**Openable cable drag chain for small machines**

**Who needs it and why**
- Builders and owners of desktop routers and 3D printers. Loose cables to a moving carriage snag and break.
- Most of these cables have moulded plugs, so threading them through a closed guide means cutting the plugs off.

**Goals**
- Cables can be laid in at any point along the length. Nothing comes loose when it is opened.
- A small screwdriver may open it. A thumb shuts it, with 15 N at most.
- It bends one way only, with a radius of at least 15 mm at its mid-height.
- Users shorten it themselves.

**Targets**
- Cable bundle: up to 17 x 8 mm, 0.2 kg/m
- Length: at least 0.9 m
- Upper run: 0.5 m hangs free without touching the lower run
- Mass without cables: 200 g at most
- Pull and push from the carriage: 20 N
- Speed: 1 m/s

**Fits into**
- A trough 30 mm wide, under a cover 80 mm above the frame
- Flat mounting faces: the frame's faces up, and the carriage's faces down, 55 to 60 mm above it
- M3 countersunk screws to ISO 7046 at both ends, with heads clear of the cables

**Environment**
- Indoors, 0 to 60 °C, with dust and chips. No grease, which would hold them.

**Volume and cost**
- 50,000 chains a year
- A cheap product. Processes and suppliers are open.

---

## What the brief asks of a joint

The chain lies on the frame, turns through a half circle and comes back as an upper run that carries itself. Three load cases follow.

- **Pull and push:** 20 N, so 10 N on each side of the chain.
- **Free run:** I allow 0.17 kg/m for the chain and add 0.2 kg/m of cable, which makes 3.6 N/m. Over 0.5 m the middle joint sees 3.6 x 0.5² / 8 = 0.11 Nm. I design for 0.3 Nm, to cover jolts and users who leave the run too long.
- **Opening and shutting:** a thumb on one closure, 15 N at most.

A passage of 20 x 10 mm gives the bundle 1.5 mm at each side and 1 mm above and below.

## Radius, pitch and the side that opens

| Choice | Option | Result |
|---|---|---|
| Bend radius at the pivots | 22 mm | needs 2 x 22 + 15 = 59 mm; the lowest carriage leaves 55 |
| | **18 mm** | needs 51 mm |
| Pitch | 12 mm | the ear recesses, 7.9 mm in radius, would overlap and break through the side plate; 84 links a metre |
| | **18 mm** | leaves a web of 18 - 2 x 7.9 = 2.2 mm; 56 links a metre |
| Opening side | inside the bend | an open bar stands 22 mm proud in a gap of 25 mm, with no room for fingers |
| | **outside the bend** | the upper run opens from above |
| Closure | loose lid | gets lost |
| | film hinge | a glass-filled resin cracks there, and a soft one makes poor stops |
| | **bar on a snap hinge** | stays on when open |

Pitch 18 on R18 means that each joint turns 2 asin(9/18) = 60°. I use 57 links, 1,026 mm between the end pivots, which leaves a full metre when one is taken out.

Lids over the whole pitch would keep more chips out. They would add about 19.5 x 20 x 2.5 mm, or 1.3 g, per link: some 75 g in all, which breaks the mass limit. So the passage is closed by narrow crossbars, 9 mm wide on the inside and 7.5 mm on the outside.

The 9 mm comes from the bend. At 60° the corners of neighbouring crossbars are 0.3 mm apart. Crossbars 10 mm wide would collide.

## A pivot that snaps together lengthwise

Each side plate is 3.5 mm thick. At one end it leaves an inner ear of 1.6 mm with a pin, at the other an outer ear of 1.7 mm with a hole, with 0.2 mm between them. That makes the chain 27 mm wide.

The pin is 5.3 mm in a 5.5 mm hole. The leading half of its tip is ramped at 15° and enters a groove in the outer ear. The tall half then snaps out 0.8 mm behind the groove.

With the side play all taken up one way, the shallower pin still has 0.6 mm of bearing in pull and 0.5 mm in push. Push governs: 10 / (0.5 x 5.3) = 3.8 MPa.

## Stops that hold up the free run

A 20° tooth on the outer ear's side stands in a notch in the neighbour's inner ear. One flank of the notch stops the bend at 60°, the other stops it near straight. At 0.3 Nm each of the two teeth carries 300 / (2 x 6.5) = 23 N on about 3 mm², or 8 MPa. With the 10 N of pull or push, each pin then carries √(23² + 10²) = 25 N: at most 25 / (0.5 x 5.3) = 9.4 MPa.

The straight stop meets at 0°, so that the free run lies straight on its stops. If it met 0.35° early, a run of 0.5 m would arch by (0.0061 / 18) x 500² / 8 = 10.6 mm, and a push would lift it off its stops past 0.11 / 0.0106 = 10 N, or 10 x 0.17 / 0.37 = 5 N without cables. The straight run sags about 3 mm, as the plastic gives. A 20 N push deepens this to 3 / (1 - 20 x 3 / 110) = 6.6 mm and adds 20 x 6.6 = 132 Nmm to the weight's 110: 242, still under 300.

The pins sit 0.1 mm off centre to take up their play, which would otherwise let the run sag.

The moving bracket's notch stops at straight too. The bracket sits level on the carriage, so the run can't rise above it.

## A bar that opens but stays on

The bar's claw has a 2.4 mm bore and a 1.76 mm mouth. It snaps over a hinge pin that measures 1.96 mm across its flats. When the bar is shut, the roof of the notch is 0.15 mm above the claw and traps it.

The bar's plate ends 2.8 mm from the hinge axis, because the side plate's outer corner is √(2² + 1.25²) = 2.4 mm away and must pass. The bar then folds back to 202°.

At the other end a hook goes round a rail inside the side plate, and its barb catches by 0.4 mm. To open, a screwdriver levers the bar up: the side plates draw in by 0.3 mm and the hook gives 0.1 mm. The barb's lead-in is 30° for the thumb, and its back is 50° for the lever. Claw and hook both reach behind their seats, so a shut bar ties the side plates together.

## Brackets

Each bracket is an open channel with its base on the outside of the bend, so one lies on the frame and the other under the carriage. Three 3.4 mm holes are countersunk to 6.5 mm from inside, and the heads sink below the cables. The worst tipping moment is 20 x 7.5 + 300 = 450 Nmm. If one screw 11.5 mm from the base's edge takes it all, it sees 39 N.

## Pieces and processes

At 50,000 chains a year there are 2.85 million links and as many bars. That pays for hardened multi-cavity tools and rules out anything made singly.

| Piece | Count | Material | Process | What it asks of the shape |
|---|---|---|---|---|
| Link | 57 | PA6-GF30 | injection moulding | a U that draws off a core; slides for pins, holes, grooves and teeth; 0.5° of draft; flats on the hinge pin where core and slide meet |
| Opening bar | 57 | PA6-GF30 | injection moulding | parted and gated at its back, so that no seam touches the cables; two slides for claw and hook |
| Fixed bracket | 1 | PA6-GF30 | injection moulding | flat base as parting face; screw holes along the draw; slides for the ears |
| Moving bracket | 1 | PA6-GF30 | injection moulding | the same, with slides for ears and pins |

The glass keeps the stops stiff at 60 °C, and the nylon runs dry. Mouldings are conditioned with moisture before assembly, since dry ones are too brittle for the snaps. The only bought parts are the user's M3 screws.

## Order of assembly

1. Push the first link's pins into the fixed bracket.
2. Push each further link into the one before, open sides all the same way.
3. Push the moving bracket into the last link.
4. Snap a bar on each hinge pin, standing square, and swing it shut.
5. Roll the chain through its bend to find tight joints.

## Check against the brief

Two changes named below are not yet in the model: it still has the closed ring at each bracket, and the stops as described above.

| Target | Verdict |
|---|---|
| Bundle 17 x 8 mm | met: 20 x 10 mm |
| Laid in anywhere, nothing loose | missed at the brackets: each base and the next link's crossbar close a ring of about 16 x 20 mm, which a plug must pass unless the bracket is unsnapped. Met along the links; near the fixed end the bars face the frame, so the moving bracket must come off and the run be folded up. Before release, the ring at each bracket must be made to open with nothing coming loose. How is still to be worked out, since the base must lie on the mounting face and the crossbar ties the link's side plates |
| Opened by screwdriver, shut with 15 N | to be tested; estimate 10 N at mid-bar to shut |
| One-way bend, 15 mm radius | met: 18 mm at the pivots, 15.6 mm at the middle of a link |
| Shortened by the user | to be tested; links unsnap at any joint |
| Length 0.9 m | met: 1,026 mm |
| 0.5 m free run | to be tested; new, it sags about 3 mm |
| 200 g | met: 185 g |
| 20 N | pull met: 9.4 MPa at most at the pins, while conditioned PA6-GF30 breaks at about 100 MPa at 23 °C and above 50 at 60 °C; push on a 0.5 m free run to be tested, new and worn: with the stops true to size they carry 242 Nmm and the run sags 6.6 mm, but 0.03 mm off the stops, which moulding spread alone may take, lets it press the run onto the lower one, so the joints must change (see the weak spots) |
| 1 m/s, dry, in dust | wear to be tested |
| Trough 30 mm | met with the bars shut: 27 mm; folded right back, a bar reaches about 34 mm from the middle |
| Carriage at 55 to 60 mm | met: needs 51 mm |
| Cover at 80 mm | met with the bars shut: 60 mm, as the run stays below the moving bracket's base; an opening bar stands 22 mm higher, so the cover must come off first |
| M3 screws, heads clear | met: the heads' cones measure 6.3 mm at most, so they sit 0.1 mm deep in the 6.5 mm countersinks |
| 0 to 60 °C | creep of the stops to be tested |
| Cheap | not costed; tools, mouldings and assembly must be priced before release |

**Weak spots**
- Wear lets the run sag. With 0.1 mm gone at the stops, each joint gives 0.9° and the run sags 27 mm, plus about 3 mm of elastic give. The lowest carriage leaves 25 mm, so the run touches the lower one once moulding spread and wear take (25 - 3) x 8 x 18 x 6.5 / 500² = 0.08 mm off the stops. Under a 20 N push it touches at (25 x (1 - 20 x 3 / 110) - 3) x 8 x 18 x 6.5 / 500² = 0.03 mm, which moulding spread alone may take, so the tests must show less for spread and wear together. The joints would then carry 110 + 20 x 25 = 610 Nmm, twice what I design for. They pass 300 Nmm at 9.5 mm of sag, so with only (9.5 x (1 - 20 x 3 / 110) - 3) x 8 x 18 x 6.5 / 500² = 0.005 mm gone. Longer free runs would touch sooner. Wear and creep add to the moulding spread, so tests alone won't settle the push: the stops need a longer arm or the links a longer pitch, still to be worked out within the height and the 200 g.
- A thin cable that lies against the inner crossbars bends at about 11 mm, so users should keep delicate ones off them.
- An open bar has no detent, and forcing it past its stop unsnaps it.
- With rail and hook both at their tight limits, the hook may take a slight set; whether the barb then still holds is to be tested on such pieces.
- The chain isn't sealed, so chips get in and must be blown out.

design.py (build123d, millimetres) builds the pieces and their assembly, and ends with product, the parts list, where each made piece names the folder of its shop programs. Its other words: bodies: what moves as one, the first standing still; joins: how the copies of a body hold; joints: a tree, each at 0 in the pose drawn; holds_by: the pair that keeps a setting, or hand, or load; lifted: off the floor for this move; stops: copies that meet at the end of a range; order: each copy with the way it comes from, and how far; show: about six seconds of the product at work; stands: false if it is held, hung or bolted down; mounted: what a wall, door or bench holds; limp: a chain's hinge; part_of: the larger machine; carries: the load of its use; yearly: how many are made in a year; spec: the ratings, loads, sizes and flows of such a product; turn: leaves its place by turning.

FILE: design.py
"""Openable cable drag chain, 10 x 20 inside, R18, with two end brackets."""
from itertools import accumulate, pairwise
from math import asin, cos, degrees, radians, sin, sqrt, tan

from build123d import *


# Chain. In every piece x runs toward the fixed end, and +z is the inside of the bend.
LINKS = 57
PITCH = 18
WIDTH, HEIGHT = 27, 15
PASSAGE_W, PASSAGE_H = 20, 10
BEND_R = 18
PLAY = 0.2  # running fits
DRAFT = 0.5
EDGE_R = 0.3
ROOT_R = 0.5  # inside corners of channel, stop notch and hook

# Pivots
INNER_EAR = 1.6
SEAM = 0.4  # between an ear and its neighbour's shoulder
HOLE_D = 5.5
PIN_SUNK = 0.3
PIN_RAMP = 15  # degrees, on the leading half of the tip
PIN_CATCH = 0.8  # how far the pin snaps out behind the lead-in groove
GROOVE_SLOPE = 3  # degrees

# Angle stops
HUB_R = 5
TOOTH = 20  # degrees

# Crossbars
CROSSBAR_W, BAR_W = 9, 7.5  # fixed, opening
CROSSBAR_R, BAR_R = 1.5, 0.6  # edges that the cables touch
WINDOW_W, WINDOW_H, SILL_Z = 3, 2, -5.7

# The opening bar's hinge, in a notch of the far side plate
HINGE_D, HINGE_Z = 2.3, -6.25
CLAW_R = 2
CLAW_SNAP = 0.2  # the mouth is this much narrower than the pin across its flats
ROOF_GAP = 0.15  # the notch's roof backs the claw under a thumb
HINGE_GAP = 1.3  # beside the bar, for its swing round the side plate
BAR_OPEN = 202  # degrees: far past centre, the bar's back rests on the roof's edge

# Its latch: a barbed hook round a rail behind the near window
SKIN = 0.8  # side plate outside the hook
HOOK_T = 0.8
BARB, BARB_LAND, BARB_Z = 0.4, 0.2, -5
RAIL_TOP = -4.7
RAIL_NOSE_R, RAIL_EDGE_R = 0.8, 0.15  # the barb rides in over the nose, and out over the edge
HOOK_SNAP = 0.1  # the hook's share of the barb's travel; the side plates draw in by the rest
LEAD_IN, RELEASE = 30, 50  # degrees to the push: shut by a thumb, levered open
CLICK = 6  # degrees within which the barb passes the rail

# Brackets, from the pivot
BRACKET_L = 23
BASE_FROM = 7
TIP_H, TIP_R = 6, 1
FIXED_CHEEK_H, FIXED_SLOPE_FROM = 11, 11
ROOT_TO = 10.5  # the wall has its full thickness this far
STOP_POST_H = 9  # carries the fixed bracket's tooth
SCREW_D, SINK_D = 3.4, 6.5  # M3 clearance to ISO 273; ISO 7046 heads sink below the cables
SCREW_FROM, SCREW_ALONG, SCREW_ACROSS = 11.5, 7, 10

BENDS = {30: 6, 31: 8, 32: 25, 33: 29, 34: 16, 36: 2, 37: 1, 39: 2, 41: 3, 42: 30, 43: 50, 44: 2, 55: 1, 56: 2, 57: 3}
UPPER_RUN = range(44, LINKS + 1)
CARRIAGE_H = 45  # at work, the moving bracket's pivot above the fixed one's

SWING = round(2 * degrees(asin(PITCH / 2 / BEND_R)))
TAPER = tan(radians(DRAFT))
EAR_R = HEIGHT / 2
SHOULDER_R = EAR_R + SEAM
SHOULDER_END = (PITCH - CROSSBAR_W) / 2
BAR_T = (HEIGHT - PASSAGE_H) / 2
Y_IN, Y_OUT = PASSAGE_W / 2, WIDTH / 2
Y_LAP = Y_IN + INNER_EAR
Y_TIP = Y_OUT - PIN_SUNK
BAR_Z = BAR_T - EAR_R
WINDOW_TOP = SILL_Z + WINDOW_H
HINGE_Y, HINGE_FLAT = Y_OUT - CLAW_R, HINGE_D / 2 / sqrt(2)
ROOF_Z = HINGE_Z + CLAW_R + ROOF_GAP
HOOK_Y = Y_OUT - SKIN - PLAY - BARB
RAIL_Y = HOOK_Y - HOOK_T - PLAY / 2
BAR_NEAR, BAR_FAR = Y_IN + PASSAGE_H * TAPER - BARB + HOOK_SNAP, Y_IN - HINGE_GAP


def side(y):
    """A sketch plane parallel to the near side plate, y from the middle, facing outward."""
    return Plane.XZ.offset(y)


def polar(r, angle):
    return Vector(r * cos(radians(angle)), r * sin(radians(angle)))


def sector(hub, start, end, corner_r):
    """A wedge about the pivot, from the hub to beyond the ear."""
    with BuildSketch() as wedge:
        Polygon((0, 0), polar(HEIGHT, start), polar(HEIGHT, end), align=None)
        Circle(hub, mode=Mode.SUBTRACT)
        fillet(wedge.vertices().sort_by_distance((0, 0, 0))[:2], corner_r)
    return wedge.sketch


def ear_room():
    """What the neighbour's ear sweeps; the shoulder lies toward +x, and slopes back for the full bend."""
    corner = Vector(SHOULDER_END, EAR_R)
    with BuildSketch() as room:
        Circle(SHOULDER_R)
        Polygon(corner, (-HEIGHT, EAR_R), (-HEIGHT, -EAR_R), (SHOULDER_END, -EAR_R), (SHOULDER_END, 0),
                corner + polar(SHOULDER_END, -SWING), align=None)
    return room.sketch


def outer_ear_cut():
    """Taken from a full side plate, it leaves an outer ear with its lead-in groove and stop tooth."""
    with BuildPart() as cut:
        with BuildSketch(side(0)):
            add(ear_room())
            add(sector(HUB_R + PLAY, -TOOTH / 2, TOOTH / 2, EDGE_R), mode=Mode.SUBTRACT)
        extrude(amount=Y_OUT)
        split(bisect_by=Plane((0, -Y_LAP - PLAY, 0), z_dir=(-TAPER, 1, 0)))
        floor, slope = PIN_CATCH - Y_TIP, tan(radians(GROOVE_SLOPE))
        with BuildSketch():
            Polygon((0, -Y_IN), (-SHOULDER_R, -Y_IN), *[(x, floor + (x + HOLE_D / 2) * slope) for x in (-SHOULDER_R, 0)], align=None)
        extrude(amount=HOLE_D / 2, both=True)
    return cut.part


def inner_ear_cut(least):
    """Taken from a full side plate, it leaves an inner ear whose notch stops the bend at least and at SWING degrees."""
    with BuildPart() as cut:
        with BuildSketch(side(Y_LAP)):
            add(ear_room().mirror(Plane.YZ))
        extrude(amount=Y_OUT - Y_LAP)
        with BuildSketch(side(0)):
            add(sector(HUB_R, least - TOOTH / 2, SWING + TOOTH / 2, ROOT_R))
        extrude(amount=Y_LAP)
    return cut.part


def pivot_pin():
    """The near pin, ramped toward +x just enough to enter the groove; pull bears on its tall side, push on its low one."""
    with BuildPart() as pin:
        with BuildSketch(side(Y_LAP).rotated((0, 90, 0))):
            Circle((HOLE_D - PLAY) / 2)
        extrude(amount=Y_TIP - Y_LAP)
        split(bisect_by=Plane((0, -Y_TIP, 0), z_dir=polar(1, 90 + PIN_RAMP)))
    # The pin sits low to take up its play, so that a run on its stops lies straight
    return Pos(0, 0, -PLAY / 2) * pin.part


def channel(half, way):
    """The drafted room between two side plates, in the y-z plane, open toward way (+1 or -1) in z."""
    floor, mouth = -way * PASSAGE_H / 2, half + HEIGHT * TAPER
    corners = [(-half, floor), (half, floor), (mouth, floor + way * HEIGHT), (-mouth, floor + way * HEIGHT)]
    with BuildSketch() as room:
        Polygon(*corners[::way], align=None)
    return room.sketch


def hinge_pin():
    """The section of the bar's hinge pin; its two flats let the mould's core and slide draw"""
    with BuildSketch() as pin, Locations((HINGE_Y, HINGE_Z)):
        Circle(HINGE_D / 2)
        with Locations((-HINGE_FLAT, HINGE_FLAT)):
            Rectangle(HINGE_D, HINGE_D, align=(Align.MIN, Align.MAX), mode=Mode.INTERSECT)
    return pin.sketch


def latch_rail():
    """The section of the rail that the bar's hook goes round, sloped where the barb lies on it"""
    bottom, ridge = HOOK_T + PLAY / 2 - EAR_R, RAIL_Y - (RAIL_TOP - BARB_Z) * tan(radians(RELEASE))
    with BuildSketch() as rail:
        Polygon((-RAIL_Y, bottom), (-Y_IN, bottom), (-Y_IN, RAIL_TOP), (-ridge, RAIL_TOP), (-RAIL_Y, BARB_Z), align=None)
        fillet(rail.vertices().sort_by_distance((-RAIL_Y, bottom, 0))[0], RAIL_NOSE_R)
        fillet(rail.vertices().sort_by_distance((-RAIL_Y, BARB_Z, 0))[0], RAIL_EDGE_R)
    return rail.sketch


def make_link(stock=0):
    """The mould adds stock to the faces that hold a run straight: the pins' undersides and the straight stops."""
    with BuildPart() as link:
        # Side plate: hole at the origin, pin one pitch on
        with BuildSketch(side(Y_IN)), Locations((PITCH / 2, 0)):
            SlotCenterToCenter(PITCH, HEIGHT)
        extrude(amount=Y_OUT - Y_IN)
        fillet(link.faces().sort_by(Axis.Y)[0].edges(), EDGE_R)
        add(outer_ear_cut(), mode=Mode.SUBTRACT)
        with Locations(side(Y_OUT)):
            Hole(HOLE_D / 2)
        with Locations((PITCH, 0, 0)):
            add(inner_ear_cut(degrees(stock / EAR_R)), mode=Mode.SUBTRACT)
            add(Pos(0, 0, -stock) * pivot_pin())
        mirror(about=Plane.XZ)
        # Bar seats: the rail crosses a pocket and window in the near plate, the hinge pin a notch in the far one
        with BuildSketch(Plane.YZ.offset(PITCH / 2)):
            with Locations((0, -EAR_R)):
                Rectangle(Y_OUT - SKIN, EAR_R + WINDOW_TOP, align=(Align.MAX, Align.MIN))
                Rectangle(Y_OUT, EAR_R + ROOF_Z, align=Align.MIN)
            with Locations((-Y_OUT, SILL_Z)):
                Rectangle(Y_OUT, WINDOW_H, align=Align.MIN)
            add([latch_rail(), hinge_pin()], mode=Mode.SUBTRACT)
        extrude(amount=WINDOW_W / 2, both=True, mode=Mode.SUBTRACT)
        with BuildSketch(Plane.YZ):
            add(channel(Y_IN, -1))
        extrude(amount=PITCH + EAR_R, mode=Mode.SUBTRACT)
        # Fixed crossbar, its flanks in line with the shoulders
        with BuildSketch(side(0)) as crossbar:
            with Locations((PITCH / 2, EAR_R - BAR_T / 2)):
                Trapezoid(CROSSBAR_W, BAR_T, SWING, rotation=180)
            fillet(crossbar.vertices().group_by(Axis.Y)[0], CROSSBAR_R)
        extrude(amount=Y_IN, both=True)
        # Its roots are rounded, since the side plates flex there
        with BuildSketch(Plane.YZ.offset(PITCH / 2)):
            with Locations((0, (PASSAGE_H - ROOT_R) / 2)):
                Rectangle(PASSAGE_W + INNER_EAR, ROOT_R)
            RectangleRounded(PASSAGE_W, PASSAGE_H, ROOT_R, mode=Mode.SUBTRACT)
        extrude(amount=crossbar.edges().sort_by(Axis.Y)[0].length / 2, both=True)
    return link.part


def make_opening_bar():
    """Origin in the middle of the passage. Claw and hook both reach behind their seats, and so tie the side plates."""
    floor, top, reach = HOOK_T - EAR_R, WINDOW_TOP - PLAY, BARB + PLAY / 2
    knee = Vector(HOOK_T - HOOK_Y, BARB_Z)
    tip = knee + Vector(reach, reach / tan(radians(RELEASE)))
    lead = (top - tip.Y - BARB_LAND) * tan(radians(LEAD_IN))
    with BuildPart() as bar:
        # Plate
        with BuildSketch(side(BAR_NEAR)) as plate:
            with Locations((0, BAR_T / 2 - EAR_R)):
                Trapezoid(BAR_W, BAR_T, 90 - DRAFT)
            fillet(plate.vertices(), BAR_R)
        extrude(amount=-BAR_NEAR - BAR_FAR)
        # Claw: it snaps over the pin's flats while the bar stands square; shut, the roof traps it
        with BuildSketch(Plane.YZ):
            with Locations((BAR_FAR, -EAR_R)):
                Rectangle(HINGE_Y - BAR_FAR, BAR_T, align=Align.MIN)
            with Locations((HINGE_Y, HINGE_Z)):
                Circle(CLAW_R)
                Circle((HINGE_D + PLAY / 2) / 2, mode=Mode.SUBTRACT)
                Rectangle(HINGE_D / 2 + HINGE_FLAT - CLAW_SNAP, BAR_T, align=(Align.CENTER, Align.MAX), mode=Mode.SUBTRACT)
            Rectangle(2 * WIDTH, HEIGHT, mode=Mode.INTERSECT)
        # Hook: the way between its barb and the plate's end is narrower than the rail, so a pinch doesn't free it
        with BuildSketch(Plane.YZ) as hook:
            Polygon((-HOOK_Y, -EAR_R), (0, -EAR_R), (0, BAR_Z), (-BAR_NEAR, BAR_Z), (-BAR_NEAR, floor), (knee.X, floor),
                    knee, tip, (tip.X, tip.Y + BARB_LAND), (tip.X - lead, top), (-HOOK_Y, top), align=None)
            fillet(hook.vertices().group_by(Axis.Y)[1], ROOT_R)
            fillet(hook.vertices().group_by(Axis.X)[0], EDGE_R)
        extrude(amount=(WINDOW_W - PLAY) / 2, both=True)
    return bar.part


def bracket_base(way):
    """The base and its three screw holes, toward way (+1 or -1) in x."""
    with BuildPart() as base:
        with BuildSketch(Plane.XY.offset(-EAR_R)), Locations((way * (BASE_FROM + BRACKET_L) / 2, 0)):
            Rectangle(BRACKET_L - BASE_FROM, PASSAGE_W)
        extrude(amount=BAR_T)
        fillet(base.edges().filter_by(Axis.Y).group_by(Axis.Z)[-1].sort_by_distance((0, 0, 0))[0], BAR_R)
        holes = [(SCREW_FROM, 0), *[(SCREW_FROM + SCREW_ALONG, s * SCREW_ACROSS / 2) for s in (-1, 1)]]
        with Locations(*[(way * x, y, BAR_T - EAR_R) for x, y in holes]):
            CounterSinkHole(SCREW_D / 2, SINK_D / 2, counter_sink_angle=90)
    return base.part


def bracket_cheek(way, high, slope_from):
    """The near cheek before its ear is cut: round at the pivot, then level, then sloping to the tip."""
    corners = [(0, 0), (BRACKET_L, 0), (BRACKET_L, TIP_H), (slope_from, high), (0, high)]
    with BuildPart() as cheek:
        with BuildSketch(side(Y_IN)) as outline:
            Polygon(*[(way * x, z - EAR_R) for x, z in corners[::way]], align=None)
            fillet(outline.vertices().filter_by(lambda v: way * v.X > TIP_R and v.Y > BAR_T - EAR_R), TIP_R)
            Circle(EAR_R)
        extrude(amount=Y_OUT - Y_IN)
        fillet(cheek.faces().sort_by(Axis.Y)[0].edges(), EDGE_R)
        for start, half in ((-EAR_R, Y_IN), (ROOT_TO, Y_LAP)):
            with BuildSketch(Plane.YZ.offset(way * start)):
                add(channel(half, 1))
            extrude(amount=way * (BRACKET_L - start), mode=Mode.SUBTRACT)
        fillet(cheek.edges().filter_by(Axis.X).sort_by_distance((way * BRACKET_L, -Y_LAP, BAR_T - EAR_R))[0], ROOT_R)
    return cheek.part


def make_fixed_bracket():
    with BuildPart() as bracket:
        add(bracket_cheek(1, FIXED_CHEEK_H, FIXED_SLOPE_FROM))
        add(outer_ear_cut(), mode=Mode.SUBTRACT)
        with Locations(side(Y_OUT)):
            Hole(HOLE_D / 2)
        # Above the stop tooth the cheek is thin
        with BuildSketch(side(0)), Locations((0, STOP_POST_H - EAR_R)):
            Rectangle(ROOT_TO, HEIGHT, align=Align.MIN)
        extrude(amount=Y_LAP + PLAY, mode=Mode.SUBTRACT)
        mirror(about=Plane.XZ)
        add(bracket_base(1))
    return bracket.part


def make_moving_bracket():
    with BuildPart() as bracket:
        add(bracket_cheek(-1, HEIGHT, BASE_FROM))
        add(inner_ear_cut(0), mode=Mode.SUBTRACT)
        add(pivot_pin())
        mirror(about=Plane.XZ)
        add(bracket_base(-1))
    return bracket.part


# Pivot k joins member k to member k + 1; member 0 is the fixed bracket, the last the moving one.
bends = [BENDS.get(k, 0) for k in range(LINKS + 1)]
headings = [0, *accumulate(bends)]
ahead = [Vector(-1, 0, 0).rotate(Axis.Y, h) for h in headings]
pivots = list(accumulate([Vector(0, 0, EAR_R), *[way * PITCH for way in ahead[1:-1]]]))
places = [Location(at, (0, h, 0)) for at, h in zip([*pivots, pivots[-1]], headings)]
seat = Pos(PITCH / 2, 0, 0)

if __name__ == "__main__":
    link, bar = make_link(), make_opening_bar()
    assembly = Compound(children=[
        places[0] * make_fixed_bracket(),  # Fixed bracket-1
        *[place * link for place in places[1:-1]],  # Link
        *[place * seat * bar for place in places[1:-1]],  # Opening bar
        places[-1] * make_moving_bracket(),  # Moving bracket-1
    ])

MATERIAL = "PA6-GF30"
numbers = range(1, LINKS + 1)
members = ["Fixed bracket-1", *[f"Link-{n}" for n in numbers], "Moving bracket-1"]
bodies = ["fixed end", *[f"link {n}" for n in numbers], "moving end"]
hinges = {n: (places[n] * seat * Pos(0, HINGE_Y, HINGE_Z)).position for n in numbers}
ranges = [[-bend, SWING - bend] for bend in bends]


def loop(middle):
    """The working loop with its bend about that link: the upper run is straight, and the moving bracket is level at CARRIAGE_H."""
    shapes = [[min(max(90 + step * (n - middle), 0), 180) for n in numbers] for step in range(SWING // 2, SWING + 1)]
    shape = min(shapes, key=lambda turns: abs(sum(polar(PITCH, h).Y for h in turns) - CARRIAGE_H))
    return {f"pivot {k}": b - a - bends[k] for k, (a, b) in enumerate(pairwise([0, *shape, 180]))}


product = {
    "name": "Openable cable drag chain 10 x 20, R18",
    "yearly": 50000,
    "pieces": {name: {"folder": name.lower().replace(" ", "_"), "material": MATERIAL, "finish": "#3c3c3e plastic"}
               for name in ("Link", "Opening bar", "Fixed bracket", "Moving bracket")},
    "bodies": {body: [copy] for body, copy in zip(bodies, members)} | {f"bar {n}": [f"Opening bar-{n}"] for n in numbers},
    "joins": [*[[b, a, "snap"] for a, b in zip(members, members[1:])], *[[f"Opening bar-{n}", members[n], "snap"] for n in numbers]],
    "joints": [
        *[{"name": f"pivot {k}", "type": "hinge", "on": bodies[k], "moves": bodies[k + 1], "at": pivots[k],
           "axis": [0, 1, 0], "range": ends, "limp": True} for k, ends in enumerate(ranges)],
        *[{"name": f"open {n}", "type": "hinge", "on": bodies[n], "moves": f"bar {n}",
           "at": hinges[n], "axis": -ahead[n], "range": [0, BAR_OPEN],
           "lifted": hinges[n].Z < WIDTH, "holds_by": [f"Opening bar-{n}", members[n]]} for n in numbers]],
    "stops": [
        *[{"joint": f"pivot {k}", "at": end, "between": [members[k + 1], members[k]]} for k, ends in enumerate(ranges) for end in ends],
        # A bar that is folded right back leans here; forced further, its claw unsnaps
        *[{"joint": f"open {n}", "at": BAR_OPEN, "between": [f"Opening bar-{n}", members[n]]} for n in numbers]],
    "order": [
        {"put": [members[0]]},
        # Each link is pushed in straight, along the grooves, and then bent
        *[{"put": [members[k + 1]], "from": ahead[k], "travel": PITCH}
          | ({"turn": {"at": pivots[k], "axis": [0, 1, 0], "angle": -bend}} if bend else {}) for k, bend in enumerate(bends)],
        # Each bar is snapped on while it stands open, and then swung shut
        *[{"put": [f"Opening bar-{n}"], "turn": {"at": hinges[n], "axis": -ahead[n], "angle": 90},
           "from": [0, -1, 0], "travel": BAR_W} for n in numbers]],
    "show": [*[{"move": {f"open {n}": angle for n in UPPER_RUN}, "seconds": seconds}
               for angle, seconds in ((CLICK, 0.02), (BAR_OPEN, 0.8), (CLICK, 0.8), (0, 0.02))],
             {"move": loop(33), "seconds": 1.4},
             *[{"move": loop(25 + abs(k) / 2), "seconds": 0.09, "steady": True} for k in range(-15, 17)]],
    "spec": {"size": [None, WIDTH, None], "grams": 185,
             # Each bracket has a third hole, SCREW_ALONG nearer the chain
             "mates": [["Fixed bracket-1", f"holes {SCREW_ACROSS}"], ["Moving bracket-1", f"holes {SCREW_ACROSS}"]],
             "loads": [{"on": "Link-20", "newtons": 20, "way": [-1, 0, 0], "at": pivots[20]},
                       {"on": "Link-10", "newtons": 20, "way": [1, 0, 0], "at": pivots[10]},
                       {"joint": "pivot 50", "newton_metres": 0.3}]},  # on the stops: 0.8 m of free run with its cables
    "carries": [{"on": [members[n] for n in UPPER_RUN], "newtons": 1.2}],  # 0.2 kg/m of cable in a free run of 0.6 m
    "part_of": "machine axis",
    "stands": False,
    "mounted": ["Fixed bracket-1", "Moving bracket-1"],  # the second on a carriage that travels
}
